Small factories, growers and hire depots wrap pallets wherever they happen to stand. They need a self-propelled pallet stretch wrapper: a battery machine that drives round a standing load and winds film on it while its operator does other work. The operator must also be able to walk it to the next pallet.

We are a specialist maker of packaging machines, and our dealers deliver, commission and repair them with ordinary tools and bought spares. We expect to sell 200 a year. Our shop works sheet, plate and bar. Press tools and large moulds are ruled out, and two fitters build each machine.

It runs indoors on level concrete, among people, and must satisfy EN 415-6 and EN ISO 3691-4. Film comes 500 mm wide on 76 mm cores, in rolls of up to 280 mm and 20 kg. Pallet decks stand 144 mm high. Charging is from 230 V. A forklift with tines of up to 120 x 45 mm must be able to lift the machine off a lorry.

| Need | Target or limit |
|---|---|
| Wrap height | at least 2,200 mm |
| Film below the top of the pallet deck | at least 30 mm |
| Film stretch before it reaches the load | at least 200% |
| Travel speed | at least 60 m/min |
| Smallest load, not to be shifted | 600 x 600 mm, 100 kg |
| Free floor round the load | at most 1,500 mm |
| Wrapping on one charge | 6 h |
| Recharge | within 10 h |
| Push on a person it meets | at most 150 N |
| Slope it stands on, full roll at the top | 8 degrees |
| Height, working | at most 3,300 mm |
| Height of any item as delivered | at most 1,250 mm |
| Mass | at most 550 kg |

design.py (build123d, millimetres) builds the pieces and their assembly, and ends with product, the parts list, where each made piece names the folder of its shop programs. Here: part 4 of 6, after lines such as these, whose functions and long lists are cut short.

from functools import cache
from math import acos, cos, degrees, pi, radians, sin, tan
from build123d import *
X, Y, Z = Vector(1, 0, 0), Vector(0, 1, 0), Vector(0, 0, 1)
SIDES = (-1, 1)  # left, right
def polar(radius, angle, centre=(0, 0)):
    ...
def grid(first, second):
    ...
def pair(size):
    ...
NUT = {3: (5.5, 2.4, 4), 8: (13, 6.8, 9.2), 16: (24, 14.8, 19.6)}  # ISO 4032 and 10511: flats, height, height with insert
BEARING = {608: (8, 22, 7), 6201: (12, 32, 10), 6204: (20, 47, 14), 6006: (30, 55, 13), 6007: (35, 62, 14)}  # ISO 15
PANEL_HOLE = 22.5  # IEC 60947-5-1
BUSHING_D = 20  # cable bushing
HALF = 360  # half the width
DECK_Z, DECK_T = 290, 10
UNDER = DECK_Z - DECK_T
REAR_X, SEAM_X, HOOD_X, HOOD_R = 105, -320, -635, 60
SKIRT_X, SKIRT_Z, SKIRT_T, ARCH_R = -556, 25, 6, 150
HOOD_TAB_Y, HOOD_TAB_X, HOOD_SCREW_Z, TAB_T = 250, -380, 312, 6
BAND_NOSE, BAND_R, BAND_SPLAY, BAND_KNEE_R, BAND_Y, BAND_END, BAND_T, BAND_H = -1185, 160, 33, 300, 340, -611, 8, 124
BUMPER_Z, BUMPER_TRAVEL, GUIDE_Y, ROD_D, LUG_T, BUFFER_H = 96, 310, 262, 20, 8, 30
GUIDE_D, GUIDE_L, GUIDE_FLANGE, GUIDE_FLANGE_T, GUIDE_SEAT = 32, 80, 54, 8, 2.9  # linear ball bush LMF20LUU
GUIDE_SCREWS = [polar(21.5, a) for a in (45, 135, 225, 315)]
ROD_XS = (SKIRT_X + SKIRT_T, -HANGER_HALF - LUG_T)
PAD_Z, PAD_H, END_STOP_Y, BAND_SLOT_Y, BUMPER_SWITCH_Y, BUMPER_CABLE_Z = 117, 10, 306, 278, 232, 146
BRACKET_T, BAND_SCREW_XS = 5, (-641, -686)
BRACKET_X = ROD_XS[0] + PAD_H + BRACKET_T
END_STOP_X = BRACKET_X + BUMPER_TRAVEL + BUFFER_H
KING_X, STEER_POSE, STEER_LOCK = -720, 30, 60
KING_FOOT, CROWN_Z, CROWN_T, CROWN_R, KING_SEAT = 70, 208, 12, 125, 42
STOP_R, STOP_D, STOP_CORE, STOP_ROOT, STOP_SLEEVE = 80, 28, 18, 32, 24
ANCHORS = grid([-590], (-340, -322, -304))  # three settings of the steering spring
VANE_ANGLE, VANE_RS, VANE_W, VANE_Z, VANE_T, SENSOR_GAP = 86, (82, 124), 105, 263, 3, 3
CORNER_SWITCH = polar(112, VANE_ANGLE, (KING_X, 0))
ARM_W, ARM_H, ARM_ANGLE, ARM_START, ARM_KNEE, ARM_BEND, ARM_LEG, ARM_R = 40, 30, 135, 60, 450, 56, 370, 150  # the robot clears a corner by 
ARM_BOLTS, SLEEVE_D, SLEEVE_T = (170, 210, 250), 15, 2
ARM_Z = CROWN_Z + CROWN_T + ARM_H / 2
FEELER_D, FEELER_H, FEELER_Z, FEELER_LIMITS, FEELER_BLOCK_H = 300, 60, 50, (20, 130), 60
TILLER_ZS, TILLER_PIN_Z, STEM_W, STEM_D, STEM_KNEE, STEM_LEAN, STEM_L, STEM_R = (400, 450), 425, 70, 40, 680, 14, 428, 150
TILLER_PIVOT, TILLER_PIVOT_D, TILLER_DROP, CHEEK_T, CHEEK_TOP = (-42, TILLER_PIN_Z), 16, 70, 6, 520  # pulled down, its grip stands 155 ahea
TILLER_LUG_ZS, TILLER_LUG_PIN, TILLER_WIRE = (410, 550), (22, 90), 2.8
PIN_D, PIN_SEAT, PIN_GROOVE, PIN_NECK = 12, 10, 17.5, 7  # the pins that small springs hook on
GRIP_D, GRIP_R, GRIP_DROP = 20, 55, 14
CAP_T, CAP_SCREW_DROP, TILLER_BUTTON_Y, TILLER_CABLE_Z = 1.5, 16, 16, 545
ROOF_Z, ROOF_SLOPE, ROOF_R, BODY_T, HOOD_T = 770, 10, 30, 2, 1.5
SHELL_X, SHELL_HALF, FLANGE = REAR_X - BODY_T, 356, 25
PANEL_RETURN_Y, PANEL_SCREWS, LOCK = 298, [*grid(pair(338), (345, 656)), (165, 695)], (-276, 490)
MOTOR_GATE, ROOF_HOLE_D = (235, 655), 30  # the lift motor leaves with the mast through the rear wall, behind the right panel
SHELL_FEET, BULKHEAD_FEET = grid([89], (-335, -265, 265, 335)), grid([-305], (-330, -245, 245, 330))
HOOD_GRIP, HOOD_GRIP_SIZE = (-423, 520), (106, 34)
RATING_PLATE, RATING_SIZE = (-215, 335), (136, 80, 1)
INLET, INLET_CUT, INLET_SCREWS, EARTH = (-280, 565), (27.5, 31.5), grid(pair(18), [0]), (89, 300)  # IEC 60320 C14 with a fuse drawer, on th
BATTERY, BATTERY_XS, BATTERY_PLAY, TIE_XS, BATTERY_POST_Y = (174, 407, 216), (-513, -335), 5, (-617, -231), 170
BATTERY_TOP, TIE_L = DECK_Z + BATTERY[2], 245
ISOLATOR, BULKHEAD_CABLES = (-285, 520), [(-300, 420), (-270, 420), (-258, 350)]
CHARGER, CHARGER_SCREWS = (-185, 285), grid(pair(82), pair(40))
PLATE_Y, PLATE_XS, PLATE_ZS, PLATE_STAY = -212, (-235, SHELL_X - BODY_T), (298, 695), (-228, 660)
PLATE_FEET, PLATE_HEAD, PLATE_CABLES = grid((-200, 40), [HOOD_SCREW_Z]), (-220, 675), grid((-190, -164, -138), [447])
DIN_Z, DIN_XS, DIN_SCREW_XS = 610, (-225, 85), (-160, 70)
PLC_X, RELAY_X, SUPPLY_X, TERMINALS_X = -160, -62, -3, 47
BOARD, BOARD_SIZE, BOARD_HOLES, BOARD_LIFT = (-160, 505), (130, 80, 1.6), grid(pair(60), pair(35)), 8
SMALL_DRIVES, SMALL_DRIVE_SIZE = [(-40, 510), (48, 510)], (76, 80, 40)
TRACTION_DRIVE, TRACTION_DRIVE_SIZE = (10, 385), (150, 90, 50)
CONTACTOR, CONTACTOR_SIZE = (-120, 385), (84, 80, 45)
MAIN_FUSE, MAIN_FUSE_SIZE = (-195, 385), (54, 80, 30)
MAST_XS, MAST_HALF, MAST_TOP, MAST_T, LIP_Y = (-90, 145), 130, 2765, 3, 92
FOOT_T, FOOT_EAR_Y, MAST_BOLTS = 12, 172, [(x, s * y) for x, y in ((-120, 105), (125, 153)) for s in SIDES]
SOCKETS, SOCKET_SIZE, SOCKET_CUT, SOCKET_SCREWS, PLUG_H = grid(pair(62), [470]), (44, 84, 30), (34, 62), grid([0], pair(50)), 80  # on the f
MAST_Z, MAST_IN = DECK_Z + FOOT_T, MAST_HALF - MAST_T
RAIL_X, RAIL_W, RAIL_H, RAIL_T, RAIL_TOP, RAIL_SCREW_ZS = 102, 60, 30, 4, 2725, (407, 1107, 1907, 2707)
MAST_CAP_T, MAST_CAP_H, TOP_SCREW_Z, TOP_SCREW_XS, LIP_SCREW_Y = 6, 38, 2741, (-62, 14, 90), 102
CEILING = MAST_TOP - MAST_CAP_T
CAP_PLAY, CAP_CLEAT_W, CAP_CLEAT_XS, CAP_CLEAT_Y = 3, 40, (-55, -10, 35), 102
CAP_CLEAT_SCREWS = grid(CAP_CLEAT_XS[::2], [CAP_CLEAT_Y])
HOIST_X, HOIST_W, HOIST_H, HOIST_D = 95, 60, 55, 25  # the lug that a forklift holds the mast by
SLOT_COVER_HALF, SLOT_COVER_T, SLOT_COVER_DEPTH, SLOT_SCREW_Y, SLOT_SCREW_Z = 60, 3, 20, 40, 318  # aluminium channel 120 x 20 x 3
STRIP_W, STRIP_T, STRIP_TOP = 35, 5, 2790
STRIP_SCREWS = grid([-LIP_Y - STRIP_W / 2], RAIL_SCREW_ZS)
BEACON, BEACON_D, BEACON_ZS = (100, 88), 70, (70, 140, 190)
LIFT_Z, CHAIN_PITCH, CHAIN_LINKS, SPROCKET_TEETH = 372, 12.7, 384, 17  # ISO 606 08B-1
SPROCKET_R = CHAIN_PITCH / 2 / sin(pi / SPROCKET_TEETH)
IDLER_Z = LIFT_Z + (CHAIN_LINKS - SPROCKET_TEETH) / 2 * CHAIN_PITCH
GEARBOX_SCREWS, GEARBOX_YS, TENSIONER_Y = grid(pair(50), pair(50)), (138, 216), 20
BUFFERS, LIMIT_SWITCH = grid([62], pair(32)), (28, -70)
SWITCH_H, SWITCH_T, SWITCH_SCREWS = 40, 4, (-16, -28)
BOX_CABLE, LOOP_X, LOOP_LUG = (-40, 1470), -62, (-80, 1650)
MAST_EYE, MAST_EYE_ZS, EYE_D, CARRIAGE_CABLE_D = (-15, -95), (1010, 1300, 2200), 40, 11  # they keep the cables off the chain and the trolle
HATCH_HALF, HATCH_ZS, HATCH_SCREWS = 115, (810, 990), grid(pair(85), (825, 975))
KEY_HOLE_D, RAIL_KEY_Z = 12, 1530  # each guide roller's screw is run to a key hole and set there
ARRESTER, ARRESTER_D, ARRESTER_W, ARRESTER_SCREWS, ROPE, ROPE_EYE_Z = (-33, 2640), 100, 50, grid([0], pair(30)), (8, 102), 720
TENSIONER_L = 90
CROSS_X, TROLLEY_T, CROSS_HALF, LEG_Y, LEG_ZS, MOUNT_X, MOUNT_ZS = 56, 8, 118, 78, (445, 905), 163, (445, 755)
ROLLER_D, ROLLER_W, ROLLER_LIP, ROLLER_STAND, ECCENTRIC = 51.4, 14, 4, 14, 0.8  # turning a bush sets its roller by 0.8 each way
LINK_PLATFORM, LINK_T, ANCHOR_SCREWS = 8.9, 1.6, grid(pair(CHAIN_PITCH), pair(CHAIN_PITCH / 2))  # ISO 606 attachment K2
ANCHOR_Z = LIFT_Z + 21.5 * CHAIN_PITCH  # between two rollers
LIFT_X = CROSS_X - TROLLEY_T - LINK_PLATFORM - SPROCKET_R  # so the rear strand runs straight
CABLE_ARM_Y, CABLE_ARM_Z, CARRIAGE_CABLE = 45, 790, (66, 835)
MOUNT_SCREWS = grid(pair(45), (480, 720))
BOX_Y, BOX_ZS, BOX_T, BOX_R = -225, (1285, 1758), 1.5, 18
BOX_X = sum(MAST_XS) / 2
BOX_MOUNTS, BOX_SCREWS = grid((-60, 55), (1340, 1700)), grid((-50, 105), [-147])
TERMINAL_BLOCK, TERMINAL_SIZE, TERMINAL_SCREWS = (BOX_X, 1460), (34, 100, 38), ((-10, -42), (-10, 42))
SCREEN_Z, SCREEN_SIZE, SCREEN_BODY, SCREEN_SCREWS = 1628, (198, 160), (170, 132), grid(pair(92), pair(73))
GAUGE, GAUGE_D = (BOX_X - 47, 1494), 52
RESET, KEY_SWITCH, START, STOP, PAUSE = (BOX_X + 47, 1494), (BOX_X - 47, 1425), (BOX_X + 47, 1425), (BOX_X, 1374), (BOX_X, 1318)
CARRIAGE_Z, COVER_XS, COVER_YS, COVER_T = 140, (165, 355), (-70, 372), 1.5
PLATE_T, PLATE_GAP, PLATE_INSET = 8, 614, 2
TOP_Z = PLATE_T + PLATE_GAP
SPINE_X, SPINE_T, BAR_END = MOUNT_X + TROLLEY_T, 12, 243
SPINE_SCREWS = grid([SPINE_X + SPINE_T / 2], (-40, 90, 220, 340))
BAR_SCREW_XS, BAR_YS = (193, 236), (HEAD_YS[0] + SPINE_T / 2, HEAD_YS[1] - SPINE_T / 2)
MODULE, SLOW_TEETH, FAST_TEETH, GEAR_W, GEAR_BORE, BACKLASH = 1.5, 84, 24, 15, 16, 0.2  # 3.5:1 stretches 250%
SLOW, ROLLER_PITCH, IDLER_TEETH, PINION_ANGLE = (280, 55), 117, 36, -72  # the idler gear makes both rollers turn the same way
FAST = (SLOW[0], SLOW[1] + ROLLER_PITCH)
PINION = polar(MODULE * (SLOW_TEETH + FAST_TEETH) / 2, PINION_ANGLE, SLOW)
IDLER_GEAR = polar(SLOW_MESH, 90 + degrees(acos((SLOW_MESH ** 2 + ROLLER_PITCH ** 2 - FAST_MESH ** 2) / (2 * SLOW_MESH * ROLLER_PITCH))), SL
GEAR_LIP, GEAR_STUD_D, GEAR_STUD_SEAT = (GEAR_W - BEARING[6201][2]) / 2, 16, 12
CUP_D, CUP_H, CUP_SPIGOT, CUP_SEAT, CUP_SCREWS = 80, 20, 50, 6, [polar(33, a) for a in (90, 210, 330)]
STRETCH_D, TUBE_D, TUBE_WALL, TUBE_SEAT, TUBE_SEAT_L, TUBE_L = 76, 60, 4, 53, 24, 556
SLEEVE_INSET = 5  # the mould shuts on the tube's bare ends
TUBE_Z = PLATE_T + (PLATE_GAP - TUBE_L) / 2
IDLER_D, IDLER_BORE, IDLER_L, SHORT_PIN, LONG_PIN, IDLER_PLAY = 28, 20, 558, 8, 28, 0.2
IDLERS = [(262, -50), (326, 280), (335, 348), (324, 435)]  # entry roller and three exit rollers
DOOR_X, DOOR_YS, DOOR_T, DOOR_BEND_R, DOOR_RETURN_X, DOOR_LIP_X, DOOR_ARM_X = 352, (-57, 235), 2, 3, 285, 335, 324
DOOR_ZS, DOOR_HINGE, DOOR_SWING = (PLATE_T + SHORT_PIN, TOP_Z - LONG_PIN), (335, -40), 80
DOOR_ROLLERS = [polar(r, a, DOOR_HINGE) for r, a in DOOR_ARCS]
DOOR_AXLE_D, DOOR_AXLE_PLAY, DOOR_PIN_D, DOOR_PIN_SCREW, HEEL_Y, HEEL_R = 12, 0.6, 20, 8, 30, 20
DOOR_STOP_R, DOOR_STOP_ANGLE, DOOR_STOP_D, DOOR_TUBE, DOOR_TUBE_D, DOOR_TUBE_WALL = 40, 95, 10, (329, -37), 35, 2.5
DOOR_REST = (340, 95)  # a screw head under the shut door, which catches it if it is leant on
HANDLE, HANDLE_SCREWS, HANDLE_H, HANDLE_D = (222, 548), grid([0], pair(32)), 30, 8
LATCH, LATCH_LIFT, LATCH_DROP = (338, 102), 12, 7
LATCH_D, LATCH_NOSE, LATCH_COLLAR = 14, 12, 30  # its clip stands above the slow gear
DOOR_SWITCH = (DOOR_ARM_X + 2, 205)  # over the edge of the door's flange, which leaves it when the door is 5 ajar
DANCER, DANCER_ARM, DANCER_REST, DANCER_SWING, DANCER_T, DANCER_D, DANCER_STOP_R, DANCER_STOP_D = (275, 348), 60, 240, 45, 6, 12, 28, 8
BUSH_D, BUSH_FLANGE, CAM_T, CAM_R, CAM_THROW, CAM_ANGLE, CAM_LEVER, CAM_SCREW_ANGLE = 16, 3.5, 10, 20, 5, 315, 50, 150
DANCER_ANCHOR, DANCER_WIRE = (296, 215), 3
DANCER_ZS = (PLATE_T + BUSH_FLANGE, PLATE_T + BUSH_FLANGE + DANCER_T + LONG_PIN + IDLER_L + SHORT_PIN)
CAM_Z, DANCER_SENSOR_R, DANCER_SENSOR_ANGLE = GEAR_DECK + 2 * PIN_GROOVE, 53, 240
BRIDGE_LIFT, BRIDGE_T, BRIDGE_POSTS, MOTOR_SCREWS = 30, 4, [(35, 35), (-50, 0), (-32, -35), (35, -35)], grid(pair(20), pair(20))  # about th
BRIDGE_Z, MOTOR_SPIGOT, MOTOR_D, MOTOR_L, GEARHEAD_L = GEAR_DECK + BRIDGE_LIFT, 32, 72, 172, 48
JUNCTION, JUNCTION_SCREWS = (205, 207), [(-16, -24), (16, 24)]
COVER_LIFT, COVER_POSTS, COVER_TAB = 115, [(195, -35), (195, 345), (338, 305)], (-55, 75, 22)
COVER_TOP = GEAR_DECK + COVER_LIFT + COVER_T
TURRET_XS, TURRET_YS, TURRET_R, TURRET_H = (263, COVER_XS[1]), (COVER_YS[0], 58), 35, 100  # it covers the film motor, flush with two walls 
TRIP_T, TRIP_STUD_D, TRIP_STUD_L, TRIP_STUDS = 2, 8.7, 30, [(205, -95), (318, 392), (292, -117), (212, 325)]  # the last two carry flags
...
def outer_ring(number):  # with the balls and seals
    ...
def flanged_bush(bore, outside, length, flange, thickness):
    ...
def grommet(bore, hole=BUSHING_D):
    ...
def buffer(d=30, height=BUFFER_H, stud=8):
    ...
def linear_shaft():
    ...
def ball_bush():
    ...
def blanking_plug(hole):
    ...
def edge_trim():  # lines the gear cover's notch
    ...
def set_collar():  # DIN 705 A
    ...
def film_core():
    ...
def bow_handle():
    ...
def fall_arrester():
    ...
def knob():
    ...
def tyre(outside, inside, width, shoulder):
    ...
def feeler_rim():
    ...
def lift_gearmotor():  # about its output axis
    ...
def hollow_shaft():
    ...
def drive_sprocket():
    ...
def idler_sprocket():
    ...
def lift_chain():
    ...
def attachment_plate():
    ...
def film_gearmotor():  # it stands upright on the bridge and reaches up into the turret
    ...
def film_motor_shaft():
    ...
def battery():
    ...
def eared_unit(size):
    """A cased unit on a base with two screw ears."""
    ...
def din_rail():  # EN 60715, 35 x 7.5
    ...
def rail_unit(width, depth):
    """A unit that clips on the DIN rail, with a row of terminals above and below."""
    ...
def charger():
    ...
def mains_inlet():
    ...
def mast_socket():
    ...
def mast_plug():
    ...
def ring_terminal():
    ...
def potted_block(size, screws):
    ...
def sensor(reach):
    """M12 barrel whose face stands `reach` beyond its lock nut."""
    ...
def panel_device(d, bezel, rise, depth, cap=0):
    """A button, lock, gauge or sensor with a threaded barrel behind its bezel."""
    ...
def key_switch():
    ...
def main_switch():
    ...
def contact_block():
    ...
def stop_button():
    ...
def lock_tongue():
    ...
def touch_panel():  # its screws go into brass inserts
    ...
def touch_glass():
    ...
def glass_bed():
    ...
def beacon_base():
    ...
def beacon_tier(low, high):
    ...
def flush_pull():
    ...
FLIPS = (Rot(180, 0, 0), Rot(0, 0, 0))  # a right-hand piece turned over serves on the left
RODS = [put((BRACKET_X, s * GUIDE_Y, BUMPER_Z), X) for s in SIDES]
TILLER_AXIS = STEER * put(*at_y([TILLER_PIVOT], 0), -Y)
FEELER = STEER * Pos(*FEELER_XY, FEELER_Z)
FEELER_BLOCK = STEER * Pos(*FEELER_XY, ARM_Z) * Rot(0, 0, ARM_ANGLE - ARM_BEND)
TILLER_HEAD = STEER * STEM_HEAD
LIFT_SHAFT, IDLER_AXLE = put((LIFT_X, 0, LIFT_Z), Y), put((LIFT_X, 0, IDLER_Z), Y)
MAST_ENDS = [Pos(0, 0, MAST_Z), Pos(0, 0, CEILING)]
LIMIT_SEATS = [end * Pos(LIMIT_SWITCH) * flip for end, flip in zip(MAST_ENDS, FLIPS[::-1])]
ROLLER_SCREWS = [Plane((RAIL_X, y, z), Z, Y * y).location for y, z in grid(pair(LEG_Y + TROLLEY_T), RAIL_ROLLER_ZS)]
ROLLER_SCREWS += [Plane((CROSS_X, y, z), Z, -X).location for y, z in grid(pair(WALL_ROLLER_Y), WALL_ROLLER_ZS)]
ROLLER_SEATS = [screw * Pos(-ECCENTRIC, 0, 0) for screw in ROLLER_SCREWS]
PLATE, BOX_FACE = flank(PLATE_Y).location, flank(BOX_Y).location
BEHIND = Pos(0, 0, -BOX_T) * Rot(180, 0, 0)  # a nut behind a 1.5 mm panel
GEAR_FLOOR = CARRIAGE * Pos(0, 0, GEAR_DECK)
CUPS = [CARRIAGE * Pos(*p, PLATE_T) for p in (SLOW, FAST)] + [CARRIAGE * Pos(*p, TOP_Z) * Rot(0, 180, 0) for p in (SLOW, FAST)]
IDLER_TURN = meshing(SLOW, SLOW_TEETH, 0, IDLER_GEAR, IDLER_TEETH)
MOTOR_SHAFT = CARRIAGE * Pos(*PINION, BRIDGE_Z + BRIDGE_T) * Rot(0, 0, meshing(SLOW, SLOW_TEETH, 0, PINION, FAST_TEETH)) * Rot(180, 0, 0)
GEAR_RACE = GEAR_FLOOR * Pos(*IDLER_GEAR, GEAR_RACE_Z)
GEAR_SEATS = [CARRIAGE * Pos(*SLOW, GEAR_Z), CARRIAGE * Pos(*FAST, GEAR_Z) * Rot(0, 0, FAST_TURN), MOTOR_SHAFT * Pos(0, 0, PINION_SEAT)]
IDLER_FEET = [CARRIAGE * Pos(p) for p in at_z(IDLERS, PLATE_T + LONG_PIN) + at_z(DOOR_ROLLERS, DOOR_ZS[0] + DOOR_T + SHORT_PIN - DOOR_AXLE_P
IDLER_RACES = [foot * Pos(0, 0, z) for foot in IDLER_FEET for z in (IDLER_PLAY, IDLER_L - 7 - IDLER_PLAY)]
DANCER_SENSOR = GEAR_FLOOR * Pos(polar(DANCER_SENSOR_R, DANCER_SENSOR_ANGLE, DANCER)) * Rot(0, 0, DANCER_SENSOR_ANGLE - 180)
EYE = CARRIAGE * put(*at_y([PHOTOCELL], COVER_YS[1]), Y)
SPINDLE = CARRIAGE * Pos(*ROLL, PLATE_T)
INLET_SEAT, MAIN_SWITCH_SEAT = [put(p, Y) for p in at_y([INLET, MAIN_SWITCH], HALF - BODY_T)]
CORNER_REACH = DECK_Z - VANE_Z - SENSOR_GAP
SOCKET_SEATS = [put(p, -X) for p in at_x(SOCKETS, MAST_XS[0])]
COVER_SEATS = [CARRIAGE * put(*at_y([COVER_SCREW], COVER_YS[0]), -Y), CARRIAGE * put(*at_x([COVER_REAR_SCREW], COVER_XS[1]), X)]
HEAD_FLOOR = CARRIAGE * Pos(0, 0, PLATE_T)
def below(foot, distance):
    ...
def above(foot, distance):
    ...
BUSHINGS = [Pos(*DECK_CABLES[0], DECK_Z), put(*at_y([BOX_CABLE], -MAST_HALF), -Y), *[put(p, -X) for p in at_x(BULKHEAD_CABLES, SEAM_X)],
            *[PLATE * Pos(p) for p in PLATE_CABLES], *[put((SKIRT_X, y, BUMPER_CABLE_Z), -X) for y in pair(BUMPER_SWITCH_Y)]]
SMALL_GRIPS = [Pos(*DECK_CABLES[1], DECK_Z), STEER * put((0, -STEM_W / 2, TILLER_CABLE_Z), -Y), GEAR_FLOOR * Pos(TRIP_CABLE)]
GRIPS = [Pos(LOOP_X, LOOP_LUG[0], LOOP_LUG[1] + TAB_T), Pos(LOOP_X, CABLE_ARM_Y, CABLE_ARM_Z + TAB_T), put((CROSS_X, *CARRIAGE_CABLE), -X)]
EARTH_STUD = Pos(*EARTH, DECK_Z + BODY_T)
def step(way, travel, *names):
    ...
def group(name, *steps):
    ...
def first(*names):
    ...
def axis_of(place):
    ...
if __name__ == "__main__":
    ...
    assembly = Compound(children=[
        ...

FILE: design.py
        put((KING_X, -STOP_R, UNDER), -Z) * make_stop_post(),  # Stop post-1
        Pos(KING_X, -STOP_R, CROWN_Z - 1) * make_stop_sleeve(),  # Stop sleeve-1
        Pos(KING_X, -STOP_R, DECK_Z) * cap_screw(10, 25),  # Stop post screw-1
        *[place * make_spring_post() for place in (STEER * Pos(*LEVER_XY, CROWN_Z + CROWN_T), put((*ANCHORS[0], UNDER), -Z))],  # Spring post
        put(PULL_ENDS[0], PULL_ENDS[1] - PULL_ENDS[0]) * make_steering_spring(),  # Steering spring-1
        Pos(*CORNER_SWITCH, DECK_Z) * sensor(CORNER_REACH),  # Corner switch-1
        STEER * make_tiller_block(),  # Tiller block-1
        STEER * make_tiller_stem(),  # Tiller stem-1
        *[TILLER_HEAD * Pos(0, 0, -GRIP_DROP) * Rot(0, 0, turn) * Rot(90, 0, 0) * make_tiller_grip() for turn in pair(90)],  # Tiller grip
        *[STEER * Pos(0, y, 0) * make_tiller_cheek() for y in pair(STEM_W / 2 + CHEEK_T / 2)],  # Tiller cheek
        *[STEER * Pos(STEM_D / 2, PIN_GROOVE, z) * make_tiller_lug() for z in TILLER_LUG_ZS],  # Tiller lug
        STEER * put((0, -40, TILLER_PIN_Z), Y) * dowel(8, 80),  # Tiller pin-1
        TILLER_AXIS * make_tiller_pivot(),  # Tiller pivot-1
        *[TILLER_AXIS * flip * Pos(0, 0, PIVOT_REACH + 0.1) * e_clip() for flip in FLIPS],  # Tiller clip
        STEER * Pos(TILLER_ENDS[0]) * make_tiller_spring(),  # Tiller spring-1
        TILLER_HEAD * make_button_cap(),  # Button cap-1
        *[TILLER_HEAD * put((x, 0, -CAP_SCREW_DROP), X * x) * button_screw(3, 6) for x in pair(STEM_D / 2 + CAP_T)],  # Button cap screw
        *[TILLER_HEAD * Pos(0, y, 2 * CAP_T) * panel_device(19, 24, 6, 30, 3) for y in pair(TILLER_BUTTON_Y)],  # Drive button
        *[TILLER_HEAD * Pos(0, y, 2 * CAP_T) * BEHIND * ring_nut(19, 22, 3) for y in pair(TILLER_BUTTON_Y)],  # Drive button nut
        STEER * Pos(0, 0, ARM_Z) * Rot(0, 0, ARM_ANGLE) * make_feeler_arm(),  # Feeler arm-1
        *[STEER * Pos(*polar(r, ARM_ANGLE), ARM_Z - ARM_H / 2) * make_arm_sleeve() for r in ARM_BOLTS],  # Arm sleeve
        FEELER_BLOCK * make_feeler_block(),  # Feeler block-1
        *[STEER * Pos(*polar(r, ARM_ANGLE), ARM_Z + ARM_H / 2) * washer(10.5, 20, 2) for r in ARM_BOLTS],  # Feeler arm washer
        *[STEER * Pos(*polar(r, ARM_ANGLE), ARM_Z + ARM_H / 2 + 2) * cap_screw(10, 45) for r in ARM_BOLTS],  # Feeler arm screw
        FEELER_BLOCK * put((9.9 + 25, 0, 0), X) * cap_screw(10, 25),  # Feeler lock screw-1
        FEELER_BLOCK * put((ARM_W / 2, 0, 0), X) * ring_nut(10, 16, 5),  # Feeler lock nut-1
        FEELER * make_feeler_pin(),  # Feeler pin-1
        FEELER * feeler_rim(),  # Feeler wheel-1
        FEELER * Pos(0, 0, FEELER_H / 2) * tyre(FEELER_D, FEELER_D - 30, FEELER_H, 8),  # Feeler tyre-1
        *[FEELER * Pos(0, 0, z) * inner_ring(6204) for z in FEELER_RACES],  # Feeler bearing inner ring
        *[FEELER * Pos(0, 0, z) * outer_ring(6204) for z in FEELER_RACES],  # Feeler bearing outer ring
        Pos(0, 0, BUMPER_Z) * make_bumper_band(),  # Bumper band-1
        *[Pos(BRACKET_X, s * GUIDE_Y, BUMPER_Z) * flip * make_bumper_bracket() for s, flip in zip(SIDES, FLIPS)],  # Bumper bracket
        *[put((ROD_XS[0], y, BUMPER_Z), X) * linear_shaft() for y in pair(GUIDE_Y)],  # Bumper rod
        *[rod * ball_bush() for rod in RODS],  # Bumper guide
        *[rod * Pos(*p, GUIDE_SEAT) * cap_screw(5, 8) for rod in RODS for p in GUIDE_SCREWS],  # Bumper guide screw with thread lock
        *[rod * Pos(0, 0, GUIDE_L) * make_bumper_spring() for rod in RODS],  # Bumper spring
        *[put((SKIRT_X, y, BUMPER_Z), -X) * button_screw(8, 20) for y in pair(GUIDE_Y)],  # Bumper rod screw with thread lock
        *[put((x, y, BUMPER_Z), Y * y) * washer(8.4, 24, 2) for y, x in grid(pair(BAND_Y), BAND_SCREW_XS)],  # Band washer
        *[put((x, y, BUMPER_Z), Y * y) * button_screw(8, 30) for y, x in grid(pair(BAND_Y + 2), BAND_SCREW_XS)],  # Band screw
        *[put((x, y, BUMPER_Z), -Y * y) * nut(8, True) for y, x in grid(pair(BAND_Y - BAND_T - BRACKET_T), BAND_SCREW_XS)],  # Band nut
        *[put((ROD_XS[0], y, PAD_Z), X) * buffer(20, PAD_H, 6) for y in pair(BUMPER_SWITCH_Y)],  # Bumper pad
        *[put((END_STOP_X, y, BUMPER_Z), -X) * buffer() for y in pair(END_STOP_Y)],  # Bumper buffer
        *[put((SKIRT_X, y, BUMPER_Z), -X) * sensor(SKIRT_T + PAD_H - SENSOR_GAP) for y in pair(BUMPER_SWITCH_Y)],  # Bumper switch
        Pos() * make_left_mast_half(),  # Left mast half-1
        Pos() * make_right_mast_half(),  # Right mast half-1
        *[put(p, Y) * clinch_nut(6) for p in at_y(BOX_MOUNTS, -MAST_IN)],  # Mast wall nut
        *[put(p, Y) * clinch_nut(4) for p in at_y(about(TERMINAL_BLOCK, TERMINAL_SCREWS), -MAST_IN)],  # Terminal nut
        *[put(p, X) * clinch_nut(6) for p in at_x(HATCH_SCREWS, MAST_XS[0] + MAST_T)],  # Hatch nut
        *[put(p, X) * clinch_nut(4) for p in at_x(SOCKET_HOLES, MAST_XS[0] + MAST_T)],  # Socket nut
        *[seat * mast_socket() for seat in SOCKET_SEATS],  # Mast socket
        *[put(p, -X) * button_screw(4, 10) for p in at_x(SOCKET_HOLES, MAST_XS[0] - 4)],  # Socket screw
        *[seat * Pos(0, 0, SOCKET_SIZE[2]) * mast_plug() for seat in SOCKET_SEATS],  # Mast plug
        Pos(MAST_XS[0], 0, 0) * make_hatch_cover(),  # Hatch cover-1
        *[put(p, -X) * button_screw(6, 10) for p in at_x(HATCH_SCREWS, MAST_XS[0] - HOOD_T)],  # Hatch screw
        put((RAIL_X, MAST_HALF, RAIL_KEY_Z), Y) * blanking_plug(KEY_HOLE_D),  # Key hole plug-1
        put(*at_y([ARRESTER], MAST_IN), -Y) * fall_arrester(),  # Fall arrester-1
        *[put(p, Y) * button_screw(8, 16) for p in at_y(about(ARRESTER, ARRESTER_SCREWS), MAST_HALF)],  # Arrester screw with thread lock
        Pos(0, 0, DECK_Z) * make_mast_foot(),  # Mast foot-1
        Pos(SLOT_COVER_X, 0, 0) * make_slot_cover_tab(),  # Slot cover tab-1
        Pos(MAST_XS[0] + MAST_T, *LOOP_LUG) * Rot(0, 0, 180) * make_chain_lug(),  # Chain lug-1
        *[Pos(MAST_EYE[0], -MAST_IN, z) * Rot(0, 0, -90) * make_mast_eye() for z in MAST_EYE_ZS],  # Mast eye
        *[Pos(RAIL_X, 0, 0) * Rot(0, 0, turn) * Pos(0, -MAST_IN, 0) * make_guide_rail() for turn in (0, 180)],  # Guide rail
        *[put((RAIL_X, y, z), Y * y) * button_screw(5, 8) for y, z in grid(pair(MAST_HALF), RAIL_SCREW_ZS)],  # Rail screw with thread lock
        Pos(0, 0, CEILING) * make_mast_cap(),  # Mast cap-1
        Pos(HOIST_X, 0, MAST_TOP) * make_lifting_lug(),  # Lifting lug-1
        *[place * button_screw(6, 10) for place in [put((x, -MAST_HALF, TOP_SCREW_Z), -Y) for x in TOP_SCREW_XS] + [put((MAST_XS[1], LIP_SCREW_Y, TOP_SCREW_Z), X)]],  # Mast cap screw
        Pos(0, 0, CEILING) * make_cap_cleat(),  # Cap cleat-1
        *[put((x, MAST_HALF, TOP_SCREW_Z), Y) * button_screw(6, 10) for x in CAP_CLEAT_XS],  # Cap cleat screw
        *[Pos(*p, MAST_TOP) * washer(8.4, 23, 4) for p in CAP_CLEAT_SCREWS],  # Cap washer
        *[Pos(*p, MAST_TOP + 4) * button_screw(8, 20) for p in CAP_CLEAT_SCREWS],  # Cap top screw with thread lock
        Pos(SLOT_COVER_X, 0, 0) * make_slot_cover(),  # Slot cover-1
        *[put((SLOT_COVER_X + SLOT_COVER_T, y, z), X) * button_screw(6, 10) for z, y in grid((SLOT_SCREW_Z, TOP_SCREW_Z), pair(SLOT_SCREW_Y))],  # Slot cover screw
        *[put(p, -X) * clinch_nut(4) for p in at_x(STRIP_SCREWS, MAST_XS[1] - MAST_T)],  # Strip nut
        Pos(MAST_XS[1], 0, 0) * make_corner_strip(),  # Corner strip-1
        *[put(p, X) * button_screw(4, 12) for p in at_x(STRIP_SCREWS, MAST_XS[1] + STRIP_T)],  # Strip screw
        *[Pos(*p, MAST_Z) * cap_screw(12, 35) for p in MAST_BOLTS],  # Mast bolt
        *[put((*p, UNDER), -Z) * weld_nut() for p in MAST_BOLTS],  # Mast nut
        Pos(*BEACON, MAST_TOP) * beacon_base(),  # Beacon base-1
        Pos(*BEACON, MAST_TOP) * beacon_tier(*BEACON_ZS[:2]),  # Beacon lens-1
        Pos(*BEACON, MAST_TOP) * beacon_tier(*BEACON_ZS[1:]),  # Beacon horn-1
        Pos(LIFT_X, 0, LIFT_Z) * lift_gearmotor(),  # Lift gearmotor-1
        LIFT_SHAFT * hollow_shaft(),  # Lift gearmotor output-1
        *[put(p, -Y) * cap_screw(8, 16) for p in at_y(about(LIFT_AXIS, GEARBOX_SCREWS), MAST_IN)],  # Gearmotor screw with thread lock
        LIFT_SHAFT * make_lift_shaft(),  # Lift shaft-1
        LIFT_SHAFT * Pos(SPROCKET_KEY[3], 0, SPROCKET_KEY[2]) * parallel_key(8, 7, 25),  # Sprocket key-1
        LIFT_SHAFT * Pos(GEARBOX_KEY[3], 0, GEARBOX_KEY[2]) * parallel_key(6, 6, 40),  # Gearbox key-1
        LIFT_SHAFT * drive_sprocket(),  # Lift sprocket-1
        LIFT_SHAFT * put((-12.48 - 10, 0, 16), -X) * set_screw(6, 10),  # Sprocket set screw with thread lock-1
        LIFT_SHAFT * Pos(0, 0, GEARBOX_YS[1] + 0.2) * washer(8.4, 24, 2),  # Lift shaft washer-1
        LIFT_SHAFT * Pos(0, 0, GEARBOX_YS[1] + 2.2) * cap_screw(8, 16),  # Lift shaft screw with thread lock-1
        *[place * make_bearing_housing() for place in [*CUPS, LIFT_SHAFT * Pos(0, 0, -MAST_IN)]],  # Bearing housing
        *[put(p, -Y) * button_screw(6, 20) for p in at_y(LIFT_CUP_SCREWS, -MAST_HALF)],  # Lift bearing screw with thread lock
        LIFT_SHAFT * Pos(0, 0, LIFT_JOURNAL) * inner_ring(6204),  # Lift bearing inner ring-1
        LIFT_SHAFT * Pos(0, 0, LIFT_JOURNAL) * outer_ring(6204),  # Lift bearing outer ring-1
        Pos(LIFT_X, 0, LIFT_Z) * lift_chain(),  # Lift chain-1
        IDLER_AXLE * Rot(0, 0, 180) * idler_sprocket(),  # Idler sprocket-1
        IDLER_AXLE * Pos(0, 0, -5.5) * washer(15, 23.2, 11),  # Idler sprocket inner ring-1
        IDLER_AXLE * make_idler_axle(),  # Idler axle-1
        *[IDLER_AXLE * flip * Pos(0, 0, 5.7) * e_clip() for flip in FLIPS],  # Idler clip
        *[Pos(LIFT_X, y, IDLER_Z - 7.5 + TENSIONER_L) * threaded_rod(TENSIONER_L) for y in pair(TENSIONER_Y)],  # Tensioner stud with thread lock
        *[Pos(LIFT_X, y, MAST_TOP + z) * nut(8) for z in (0, NUT[8][1]) for y in pair(TENSIONER_Y)],  # Tensioner nut
        *[end * Pos(p) * flip * buffer() for end, flip in zip(MAST_ENDS, FLIPS[::-1]) for p in BUFFERS],  # Lift buffer
        *[seat * make_switch_bracket() for seat in [*LIMIT_SEATS, DANCER_SENSOR]],  # Switch bracket
        *[seat * Pos(x, 0, SWITCH_T) * button_screw(5, 10) for seat in [*LIMIT_SEATS, DANCER_SENSOR] for x in SWITCH_SCREWS],  # Switch bracket screw
        *[seat * put((0, 0, SWITCH_H), -X) * sensor(25) for seat in LIMIT_SEATS],  # Lift limit switch
        Pos(CROSS_X, 0, 0) * make_trolley_plate(),  # Trolley plate-1
        *[Pos(0, y, 0) * make_trolley_leg() for y in pair(LEG_Y + TROLLEY_T / 2)],  # Trolley leg
        Pos(MOUNT_X, 0, 0) * make_mounting_plate(),  # Mounting plate-1
        Pos(CROSS_X, CABLE_ARM_Y, CABLE_ARM_Z) * make_chain_carrier(),  # Chain carrier-1
        Pos(CROSS_X - TROLLEY_T, 0, ANCHOR_Z) * make_chain_anchor(),  # Chain anchor-1
        Pos(0, ROPE[1], ROPE_EYE_Z) * make_rope_lug(),  # Rope lug-1
        *[Pos(LIFT_X + SPROCKET_R, 0, ANCHOR_Z) * flip * attachment_plate() for flip in FLIPS],  # Chain link plate
        *[put(p, -X) * cap_screw(4, 8) for p in at_x(about((0, ANCHOR_Z), ANCHOR_SCREWS), CROSS_X - TROLLEY_T - LINK_T)],  # Chain anchor screw with thread lock
        *[seat * make_roller_bush() for seat in ROLLER_SEATS],  # Roller bush
        *[seat * Pos(0, 0, ROLLER_STAND - ROLLER_LIP) * make_guide_roller() for seat in ROLLER_SEATS],  # Guide roller
        *[seat * Pos(0, 0, ROLLER_STAND) * inner_ring(6201) for seat in ROLLER_SEATS],  # Guide bearing inner ring
        *[seat * Pos(0, 0, ROLLER_STAND) * outer_ring(6201) for seat in ROLLER_SEATS],  # Guide bearing outer ring
        *[seat * Pos(0, 0, ROLLER_STAND + 10.1) * washer(8.4, 16, 1.6) for seat in ROLLER_SCREWS],  # Guide roller washer
        *[seat * Pos(0, 0, ROLLER_STAND + 11.7) * cap_screw(8, 35) for seat in ROLLER_SCREWS],  # Guide roller screw
        CARRIAGE * Pos(SPINE_X, 0, PLATE_T) * make_spine(),  # Spine-1
        *[put(p, X) * cap_screw(8, 20) for p in at_x(MOUNT_SCREWS, SPINE_X + SPINE_T)],  # Mounting screw
        CARRIAGE * make_bottom_plate(),  # Bottom plate-1
        CARRIAGE * Pos(0, 0, TOP_Z) * make_top_plate(),  # Top plate-1
        *[seat * Pos(0, 0, -COVER_T - TAB_T) * make_hood_tab() for seat in COVER_SEATS],  # Cover tab
        *[CARRIAGE * Pos(0, y, PLATE_T) * make_side_bar() for y in BAR_YS],  # Side bar
        *[CARRIAGE * put(p, -Z) * cap_screw(6, 20) for p in at_z(FRAME_SCREWS, 0)],  # Lower bar screw
        *[GEAR_FLOOR * Pos(p) * cap_screw(6, 20) for p in FRAME_SCREWS],  # Upper bar screw
        *[CARRIAGE * put(p, -Z) * cap_screw(6, 20) for p in at_z(SPINE_SCREWS, 0)],  # Lower spine screw
        *[GEAR_FLOOR * Pos(p) * cap_screw(6, 20) for p in SPINE_SCREWS],  # Upper spine screw
        *[CARRIAGE * put(p, -Z) * button_screw(6, 20) for p in at_z(STRETCH_CUP_SCREWS, 0)],  # Lower housing screw
        *[GEAR_FLOOR * Pos(p) * button_screw(6, 20) for p in STRETCH_CUP_SCREWS],  # Upper housing screw
        *[cup * Pos(0, 0, CUP_SEAT) * inner_ring(6204) for cup in CUPS],  # Stretch bearing inner ring
        *[cup * Pos(0, 0, CUP_SEAT) * outer_ring(6204) for cup in CUPS],  # Stretch bearing outer ring
        *[CARRIAGE * Pos(*p, TUBE_Z + TUBE_L / 2) * make_roller_tube() for p in (SLOW, FAST)],  # Roller tube
        *[CARRIAGE * Pos(*p, TUBE_Z + SLEEVE_INSET) * make_roller_sleeve() for p in (SLOW, FAST)],  # Roller sleeve
        *[CARRIAGE * put((*p, TUBE_Z), -Z) * make_foot_journal() for p in (SLOW, FAST)],  # Foot journal
        *[below(seat, GEAR_SEAT) * make_drive_journal() for seat in GEAR_SEATS[:2]],  # Drive journal
        GEAR_SEATS[0] * make_slow_gear(),  # Slow gear-1
        *[seat * make_fast_gear() for seat in GEAR_SEATS[1:]],  # Fast gear
        *[seat * Pos(GEAR_BORE / 2 - 3, 0, GEAR_W / 2) * parallel_key(5, 5, 12) for seat in GEAR_SEATS],  # Gear key
        *[seat * Pos(0, 0, GEAR_W) * washer(6.4, 25, 2) for seat in GEAR_SEATS],  # Gear washer
        *[seat * Pos(0, 0, GEAR_W + 2) * button_screw(6, 12) for seat in GEAR_SEATS],  # Gear screw with thread lock
        GEAR_FLOOR * Pos(IDLER_GEAR) * make_gear_stud(),  # Gear stud-1
        below(GEAR_RACE, GEAR_LIP) * Rot(0, 0, IDLER_TURN) * make_idler_gear(),  # Idler gear-1
        GEAR_RACE * inner_ring(6201),  # Idler gear bearing inner ring-1
        GEAR_RACE * outer_ring(6201),  # Idler gear bearing outer ring-1
        GEAR_RACE * Pos(0, 0, BEARING[6201][2]) * washer(6.4, 18, 1.6),  # Gear stud washer-1
        GEAR_RACE * Pos(0, 0, BEARING[6201][2] + 1.6) * button_screw(6, 12),  # Gear stud screw with thread lock-1
        *[GEAR_FLOOR * Pos(p) * hex_spacer(BRIDGE_LIFT, 8) for p in about(PINION, BRIDGE_POSTS)],  # Bridge post
        CARRIAGE * Pos(*PINION, BRIDGE_Z) * make_motor_bridge(),  # Motor bridge-1
        *[CARRIAGE * Pos(*p, BRIDGE_Z + BRIDGE_T) * button_screw(6, 12) for p in about(PINION, BRIDGE_POSTS)],  # Bridge screw with thread lock
        CARRIAGE * Pos(*PINION, BRIDGE_Z + BRIDGE_T) * film_gearmotor(),  # Film gearmotor-1
        MOTOR_SHAFT * film_motor_shaft(),  # Film gearmotor output-1
        *[CARRIAGE * put((*p, BRIDGE_Z), -Z) * button_screw(5, 12) for p in about(PINION, MOTOR_SCREWS)],  # Film motor screw with thread lock
        *[foot * Pos(0, 0, IDLER_L / 2) * make_idler_roller() for foot in IDLER_FEET],  # Idler roller
        *[race * inner_ring(608) for race in IDLER_RACES],  # Idler roller bearing inner ring
        *[race * outer_ring(608) for race in IDLER_RACES],  # Idler roller bearing outer ring
        *[place * make_long_pin() for place in [*[end(foot, LONG_PIN) for foot in IDLER_FEET[:4] for end in (below, above)], below(IDLER_FEET[7], LONG_PIN)]],  # Long pin
        *[place * make_short_pin() for place in (above(IDLER_FEET[7], SHORT_PIN), CARRIAGE * Pos(*DOOR_HINGE, PLATE_T))],  # Short pin
        *[CARRIAGE * Pos(*p, sum(DOOR_ZS) / 2) * make_door_axle() for p in DOOR_ROLLERS],  # Door axle
        CARRIAGE * put((*DOOR_HINGE, TOP_Z), -Z) * make_door_pin(),  # Door pin-1
        *[CARRIAGE * put(p, -Z) * button_screw(5, 16) for p in at_z([*IDLERS, DOOR_HINGE], 0)],  # Lower pin screw
        *[GEAR_FLOOR * Pos(p) * button_screw(5, 16) for p in IDLERS],  # Upper pin screw
        GEAR_FLOOR * Pos(DOOR_HINGE) * cap_screw(DOOR_PIN_SCREW, 20),  # Door pin screw with thread lock-1
        CARRIAGE * make_door(),  # Door-1
        CARRIAGE * Pos(*DOOR_TUBE, DOOR_ZS[0] + DOOR_T) * make_door_tube(),  # Door tube-1
        CARRIAGE * put((DOOR_X, *HANDLE), X) * bow_handle(),  # Door handle-1
        *[CARRIAGE * put(p, -X) * button_screw(4, 8) for p in at_x(about(HANDLE, HANDLE_SCREWS), DOOR_X - DOOR_T)],  # Door handle screw
        *[CARRIAGE * put((*p, z), way) * button_screw(5, 10) for z, way in zip(DOOR_ZS, (-Z, Z)) for p in DOOR_ROLLERS],  # Door roller screw with thread lock
        CARRIAGE * Pos(DOOR_STOP) * dowel(DOOR_STOP_D, 20),  # Door stop pin-1
        HEAD_FLOOR * Pos(DOOR_REST) * cap_screw(6, 8),  # Door rest screw with thread lock-1
        GEAR_FLOOR * Pos(*DANCER_STOP, -20) * dowel(DANCER_STOP_D, 20),  # Dancer stop pin-1
        GEAR_FLOOR * Pos(LATCH) * make_latch_pin(),  # Latch pin-1
        GEAR_FLOOR * Pos(*LATCH, LATCH_COLLAR - 1.3) * e_clip(),  # Latch clip-1
        GEAR_FLOOR * Pos(*LATCH, LATCH_COLLAR) * make_latch_spring(),  # Latch spring-1
        GEAR_FLOOR * Pos(*LATCH, LATCH_TOP) * knob(),  # Latch knob-1
        GEAR_FLOOR * Pos(DOOR_SWITCH) * sensor(33),  # Door switch-1
        CARRIAGE * Pos(DANCER) * make_dancer_shaft(),  # Dancer shaft-1
        *[CARRIAGE * Pos(*DANCER, z) * Rot(0, 0, DANCER_REST) * make_dancer_arm() for z in DANCER_ZS],  # Dancer arm
        *[CARRIAGE * put((*DANCER_ROLLER, z), way) * button_screw(5, 16) for z, way in ((DANCER_ZS[0], -Z), (DANCER_ZS[1] + DANCER_T, Z))],  # Dancer roller screw

        *[CARRIAGE * put((*DANCER, z), way) * flanged_bush(DANCER_D + 0.08, BUSH_D + 0.04, PLATE_T, 20, BUSH_FLANGE) for z, way in ((PLATE_T, Z), (TOP_Z, -Z))],  # Dancer bush
        CARRIAGE * Pos(*DANCER, CAM_Z) * make_dancer_cam(),  # Dancer cam-1
        CARRIAGE * put((*polar(DANCER_D / 2 + 13, CAM_SCREW_ANGLE, DANCER), CAM_Z + CAM_T / 2), polar(1, CAM_SCREW_ANGLE)) * dog_screw(),  # Cam set screw with thread lock-1
        *[place * make_spring_pin() for place in (CARRIAGE * put((*CAM_PIN, CAM_Z), -Z), GEAR_FLOOR * Pos(DANCER_ANCHOR), *[STEER * put(p, -Y) for p in at_y(TILLER_HOOKS, PIN_GROOVE)])],  # Spring pin
        put(DANCER_ENDS[0], DANCER_ENDS[1] - DANCER_ENDS[0]) * make_dancer_spring(),  # Dancer spring-1
        DANCER_SENSOR * put((0, 0, SWITCH_H), -X) * sensor(30),  # Dancer sensor-1
        GEAR_FLOOR * Pos(JUNCTION) * potted_block((44, 60, 40), tuple(JUNCTION_SCREWS)),  # Junction box-1
        *[GEAR_FLOOR * Pos(*p, 40) * cap_screw(4, 45) for p in about(JUNCTION, JUNCTION_SCREWS)],  # Junction box screw
        *[GEAR_FLOOR * Pos(p) * hex_spacer(COVER_LIFT, 8) for p in COVER_POSTS],  # Cover post
        CARRIAGE * make_gear_cover(),  # Gear cover-1
        CARRIAGE * edge_trim(),  # Notch trim-1
        CARRIAGE * Pos(0, 0, COVER_TOP) * make_turret_wall(),  # Turret wall-1
        CARRIAGE * Pos(0, 0, COVER_TOP + TURRET_H - COVER_T) * make_turret_top(),  # Turret top-1
        *[CARRIAGE * Pos(*p, COVER_TOP) * button_screw(6, 12) for p in COVER_POSTS],  # Cover screw
        *[seat * button_screw(6, 10) for seat in COVER_SEATS],  # Cover side screw
        EYE * panel_device(18, 22, 6, 55),  # Photocell-1
        EYE * BEHIND * ring_nut(18, 24, 4),  # Photocell nut-1
        CARRIAGE * Pos(0, 0, -TRIP_DROP) * make_trip_plate(),  # Trip plate-1
        CARRIAGE * Pos(*ROLL, TRIP_T - TRIP_DROP) * Rot(0, 0, ROLL_ARM_ANGLE + BASE_GAP / 2) * make_roll_base(),  # Roll base-1
        *[CARRIAGE * Pos(*p, -TRIP_DROP) * washer(6, TRIP_STUD_D, TRIP_STUD_L) for p in TRIP_STUDS],  # Trip plate stud
        *[HEAD_FLOOR * Pos(p) * washer(6.4, 18, 1.6) for p in TRIP_STUDS[:2]],  # Trip plate washer
        *[HEAD_FLOOR * Pos(*p, 1.6) * button_screw(6, 10) for p in TRIP_STUDS[:2]],  # Trip plate screw with thread lock
        *[HEAD_FLOOR * Pos(p) * washer(6.4, 16, FLAG_LIFT) for p in TRIP_STUDS[2:]],  # Flag spacer
        *[HEAD_FLOOR * Pos(*p, FLAG_LIFT) * make_trip_flag() for p in TRIP_STUDS[2:]],  # Trip flag
        *[HEAD_FLOOR * Pos(*p, FLAG_LIFT + TRIP_T) * button_screw(6, 20) for p in TRIP_STUDS[2:]],  # Flag screw with thread lock
        *[HEAD_FLOOR * seat * potted_block(TRIP_SWITCH, tuple(TRIP_SCREWS)) for seat in TRIP_SWITCHES],  # Trip switch
        *[HEAD_FLOOR * Pos(*p, TRIP_SWITCH[2]) * button_screw(4, 16) for p in TRIP_SWITCH_HOLES],  # Trip switch screw
        SPINDLE * make_film_spindle(),  # Film spindle-1
        SPINDLE * put((0, 0, -PLATE_T), -Z) * button_screw(10, 25),  # Spindle screw with thread lock-1
        SPINDLE * washer(*BRAKE_DS, BRAKE_T),  # Roll brake washer-1
        SPINDLE * make_roll_hub(),  # Roll hub-1
        SPINDLE * Pos(0, 0, DRIVER_Z) * make_core_driver(),  # Core driver-1
        *[SPINDLE * Pos(*p, DRIVER_Z + DRIVER_T) * button_screw(5, 16) for p in DRIVER_SCREWS],  # Core driver screw
        SPINDLE * Pos(0, 0, DRIVER_Z + DRIVER_T) * washer(SPINDLE_D + 0.5, 36, THRUST_WASHER_T),  # Roll thrust washer-1
        SPINDLE * Pos(0, 0, BRAKE_SPRING_Z) * make_roll_brake_spring(),  # Roll brake spring-1
        SPINDLE * Pos(0, 0, COLLAR_Z) * set_collar(),  # Roll brake collar-1
        SPINDLE * put((COLLAR_D / 2, 0, COLLAR_Z + COLLAR_H / 2), X) * set_screw(6, 6),  # Collar set screw with thread lock-1
        SPINDLE * Pos(0, 0, CONE_Z) * make_roll_cone(),  # Roll cone-1
        SPINDLE * Pos(0, 0, SPINDLE_CLIP + 0.1) * e_clip(),  # Spindle clip-1
        SPINDLE * Pos(0, 0, ROLL_Z) * film_core(),  # Film core-1
        SPINDLE * Pos(0, 0, ROLL_Z) * washer(CORE_D + 2 * CORE_WALL, ROLL_D, ROLL_W),  # Film roll-1
        *[Pos(x, 0, DECK_Z) * battery() for x in BATTERY_XS],  # Battery
        Pos(sum(TIE_XS) / 2, 0, BATTERY_TOP) * make_battery_bar(),  # Battery bar-1
        *[Pos(x, 0, UNDER + TIE_L + 1) * threaded_rod(TIE_L) for x in TIE_XS],  # Tie rod
        *[Pos(x, 0, BATTERY_TOP + 3) * nut(8, True) for x in TIE_XS],  # Tie rod nut
        Pos(*CHARGER, DECK_Z) * charger(),  # Charger-1
        *[Pos(*p, DECK_Z + 3) * button_screw(6, 12) for p in about(CHARGER, CHARGER_SCREWS)],  # Charger screw
        *[place * grommet(BUSHING_D - 4) for place in BUSHINGS],  # Cable bushing
        *[place * grommet(9) for place in SMALL_GRIPS],  # Small cable grip
        *[place * grommet(CARRIAGE_CABLE_D) for place in GRIPS],  # Cable grip
        *[Pos(*MAST_EYE, z + TAB_T) * grommet(EYE_D - 6, EYE_D) for z in MAST_EYE_ZS],  # Mast grommet
        Pos() * make_body_shell(),  # Body shell-1
        Pos() * make_bulkhead(),  # Bulkhead-1
        Pos(0, PLATE_Y + BODY_T, 0) * make_plate_stay(),  # Plate stay-1
        *[place * blanking_plug(ROOF_HOLE_D) for place in ROOF_HOLES],  # Roof plug
        *[Pos(*p, DECK_Z + BODY_T) * button_screw(6, 12) for p in SHELL_FEET + BULKHEAD_FEET],  # Body screw
        *[put(p, -X) * clinch_nut(6) for p in at_x(PANEL_SCREWS, SHELL_X - BODY_T) + at_x([PLATE_STAY], SHELL_X - 2 * BODY_T)],  # Panel nut
        Pos() * make_left_panel(),  # Left panel-1
        Pos() * make_right_panel(),  # Right panel-1
        *[put(p, X) * button_screw(6, 12) for p in at_x(PANEL_SCREWS, REAR_X) + at_x([PLATE_STAY], SHELL_X)],  # Panel screw
        *[put((LOCK[0], y, LOCK[1]), Y * y) * panel_device(19, 24, 4, 18) for y in pair(HALF)],  # Panel lock
        *[put((LOCK[0], y, LOCK[1]), -Y * y) * lock_tongue() for y in pair(HALF - BODY_T)],  # Lock tongue
        put((SHELL_X, *RATING_PLATE), X) * make_rating_plate(),  # Rating plate-1
        INLET_SEAT * mains_inlet(),  # Mains inlet-1
        *[INLET_SEAT * Pos(*p, 3) * button_screw(3, 10) for p in INLET_SCREWS],  # Inlet screw
        *[INLET_SEAT * put((*p, -BODY_T), -Z) * nut(3, True) for p in INLET_SCREWS],  # Inlet nut
        MAIN_SWITCH_SEAT * Pos(0, 0, -BODY_T) * main_switch(),  # Main switch-1
        MAIN_SWITCH_SEAT * ring_nut(22, 27, 6),  # Main switch nut-1
        EARTH_STUD * washer(6.4, 11, 0.7),  # Earth lock washer-1
        EARTH_STUD * Pos(0, 0, 0.7) * ring_terminal(),  # Earth lug-1
        EARTH_STUD * Pos(0, 0, 1.5) * button_screw(6, 12),  # Earth screw-1
        put((SEAM_X, *ISOLATOR), -X) * potted_block((36, 80, 41), ((0, -20), (0, 20))),  # Isolating plug-1
        *[put(p, -X) * cap_screw(4, 45) for p in at_x(about(ISOLATOR, grid([0], pair(20))), SEAM_X - 41)],  # Isolating plug screw
        *[put(p, X) * clinch_nut(4) for p in at_x(about(ISOLATOR, grid([0], pair(20))), SEAM_X + BODY_T)],  # Bulkhead nut
        Pos() * make_hood_wall(),  # Hood wall-1
        HOOD_ROOF.location * make_hood_top(),  # Hood top-1
        *[put((HOOD_GRIP[0], y, HOOD_GRIP[1]), Y * y) * flush_pull() for y in pair(HALF)],  # Hood pull
        *[put((HOOD_X, y, HOOD_SCREW_Z), -X) * button_screw(6, 10) for y in pair(HOOD_TAB_Y)],  # Hood screw
        Pos() * make_electrical_plate(),  # Electrical plate-1
        *[put(p, Y) * clinch_nut(4) for p in at_y(PLATE_NUTS, PLATE_Y + BODY_T)],  # Plate nut
        *[PLATE * Pos(p) * washer(6.4, 17, 3) for p in [*PLATE_FEET, PLATE_HEAD]],  # Plate washer
        *[PLATE * Pos(*p, 3) * button_screw(6, 12) for p in [*PLATE_FEET, PLATE_HEAD]],  # Plate screw
        PLATE * Pos(0, DIN_Z) * din_rail(),  # DIN rail-1
        *[PLATE * Pos(x, DIN_Z, 1) * button_screw(4, 6) for x in DIN_SCREW_XS],  # DIN rail screw
        PLATE * Pos(PLC_X, DIN_Z) * rail_unit(120, 75),  # PLC-1
        PLATE * Pos(RELAY_X, DIN_Z) * rail_unit(67.5, 110),  # Safety relay-1
        PLATE * Pos(SUPPLY_X, DIN_Z) * rail_unit(40, 100),  # Control supply-1
        PLATE * Pos(TERMINALS_X, DIN_Z) * rail_unit(50, 60),  # Fuse terminals-1
        PLATE * Pos(SMALL_DRIVES[0]) * eared_unit(SMALL_DRIVE_SIZE),  # Lift drive-1
        PLATE * Pos(SMALL_DRIVES[1]) * eared_unit(SMALL_DRIVE_SIZE),  # Film drive-1
        PLATE * Pos(TRACTION_DRIVE) * eared_unit(TRACTION_DRIVE_SIZE),  # Traction drive-1
        PLATE * Pos(CONTACTOR) * eared_unit(CONTACTOR_SIZE),  # Main contactor-1
        PLATE * Pos(MAIN_FUSE) * eared_unit(MAIN_FUSE_SIZE),  # Main fuse-1
        *[PLATE * Pos(*p, 3) * button_screw(4, 8) for p in UNIT_SCREWS],  # Unit screw with thread lock
        *[PLATE * Pos(*p, -BODY_T) * washer(3, 4.2, BOARD_LIFT + BODY_T) for p in about(BOARD, BOARD_HOLES)],  # Board standoff
        PLATE * Pos(*BOARD, BOARD_LIFT) * make_interface_board(),  # Interface board-1
        *[PLATE * Pos(*p, BOARD_LIFT + BOARD_SIZE[2]) * button_screw(3, 6) for p in about(BOARD, BOARD_HOLES)],  # Board screw
        Pos() * make_box_back(),  # Box back-1
        *[put((*p, z - side * BODY_T), -side * Z) * clinch_nut(4) for z, side in zip(BOX_INSIDE, SIDES) for p in BOX_SCREWS],  # Box nut
        *[put(p, -Y) * button_screw(6, 10) for p in at_y(BOX_MOUNTS, -MAST_HALF - BODY_T)],  # Box mounting screw
        flank(-MAST_HALF - BODY_T).location * Pos(TERMINAL_BLOCK) * potted_block(TERMINAL_SIZE, TERMINAL_SCREWS),  # Terminal block-1
        *[put(p, -Y) * cap_screw(4, 45) for p in at_y(about(TERMINAL_BLOCK, TERMINAL_SCREWS), -MAST_HALF - BODY_T - TERMINAL_SIZE[2])],  # Terminal block screw
        Pos() * make_box_cover(),  # Box cover-1
        *[Pos(0, 0, z) * make_box_end() for z in (BOX_ZS[0], BOX_INSIDE[1])],  # Box end
        *[put((*p, z), way) * button_screw(4, 6) for z, way in zip(BOX_ZS, (-Z, Z)) for p in BOX_SCREWS],  # Box screw
        BOX_FACE * Pos(BOX_X, SCREEN_Z) * touch_panel(),  # Touch panel-1
        BOX_FACE * Pos(BOX_X, SCREEN_Z) * glass_bed(),  # Touch panel gasket-1
        BOX_FACE * Pos(BOX_X, SCREEN_Z) * touch_glass(),  # Touch panel glass-1
        *[BOX_FACE * Pos(p) * BEHIND * button_screw(4, 6) for p in about((BOX_X, SCREEN_Z), SCREEN_SCREWS)],  # Touch panel screw
        BOX_FACE * Pos(GAUGE) * panel_device(GAUGE_D, 58, 5, 40),  # Battery gauge-1
        BOX_FACE * Pos(GAUGE) * BEHIND * ring_nut(GAUGE_D, 58, 6),  # Gauge nut-1
        BOX_FACE * Pos(RESET) * panel_device(22, 29, 9, 40, 4),  # Reset button-1
        BOX_FACE * Pos(START) * panel_device(22, 29, 9, 40, 4),  # Start button-1
        BOX_FACE * Pos(PAUSE) * panel_device(22, 29, 9, 40, 4),  # Pause button-1
        BOX_FACE * Pos(KEY_SWITCH) * key_switch(),  # Key switch-1
        BOX_FACE * Pos(KEY_SWITCH) * contact_block(),  # Key switch contacts-1
        BOX_FACE * Pos(STOP) * washer(PANEL_HOLE, 60, 1),  # Emergency stop disc-1
        BOX_FACE * Pos(*STOP, 1) * stop_button(),  # Emergency stop button-1
        *[BOX_FACE * Pos(p) * BEHIND * ring_nut(22, 27, 6) for p in (RESET, START, PAUSE, KEY_SWITCH, STOP)],  # Button nut
    ])

    AHEAD, ASIDE = Plane(STEER).x_dir * -1, Plane(STEER).y_dir

    def bearing(name, k):
        return f"{name} inner ring-{k}", f"{name} outer ring-{k}"

    def idler(k, lower_pin, upper_pin):
        return group(f"idler {k}", first(f"Idler roller-{k}"), step(-Z, 20, *bearing("Idler roller bearing", 2 * k - 1)), step(Z, 20, *bearing("Idler roller bearing", 2 * k)),
                     step(-Z, 20, lower_pin), step(Z, 20, upper_pin))

    def door_roller(k, axle):
        return group(f"idler {k}", first(f"Idler roller-{k}"), step(-Z, 20, *bearing("Idler roller bearing", 2 * k - 1)), step(Z, 600, axle), step(Z, 30, *bearing("Idler roller bearing", 2 * k)))

    def guide_roller(k):
        way = axis_of(ROLLER_SEATS[k - 1])
        return [group(f"guide roller {k}", first(f"Guide roller-{k}"), step(way, 20, *bearing("Guide bearing", k)), step(-way, 20, f"Roller bush-{k}")),
                step(way, 30, f"@guide roller {k}"), step(way, 20, f"Guide roller washer-{k}"), step(way, 45, f"Guide roller screw-{k}")]

    def stretch_roller(k):
        return group(f"stretch roller {k}", first(f"Roller tube-{k}"), {"put": [f"Roller sleeve-{k}"], "in_place": "poured"}, step(-Z, 30, f"Foot journal-{k}"), step(Z, 30, f"Drive journal-{k}"))

    def housed(k, way):
        return [group(f"housing {k}", first(f"Bearing housing-{k}"), step(way, 20, *bearing("Stretch bearing", k))), step(way, 20, f"@housing {k}")]

    def gear(k, name, way, key_way):
        return [step(key_way, 10, f"Gear key-{k}"), step(way, 25, name), step(way, 10, f"Gear washer-{k}"), step(way, 20, f"Gear screw with thread lock-{k}")]

    def rear_wheel(k, way):
        return [step(X, 12, f"Wheel key-{k}"), step(way, 90, f"Drive wheel-{k}", f"Drive tyre-{k}"), step(way, 40, f"Wheel washer-{k}"), step(way, 40, f"Wheel nut-{k}"), step(way, 20, f"Hub cap-{k}")]

    def axle_end(k, way):
        return [step(way, 20, f"Axle washer-{k}"), step(way, 30, f"Axle screw with thread lock-{k}")]

    def front_wheel(k, way):
        return [group(f"front wheel {k}", first(f"Front wheel-{k}", f"Front tyre-{k}"), step(-way, 20, *bearing("Front bearing", 2 * k - 1)), step(way, 45, f"Wheel spacer-{k}"),
                      step(way, 20, *bearing("Front bearing", 2 * k))), step(way, 60, f"@front wheel {k}"), *axle_end(k, way)]

    def side_cover(k, name, way):
        return [group(f"side panel {k}", first(name), step(way, 30, f"Panel lock-{k}"), step(-way, 30, f"Lock tongue-{k}")), {"put": [f"@side panel {k}"], "path": [(25, 0, 0), tuple(way * 90)]}]
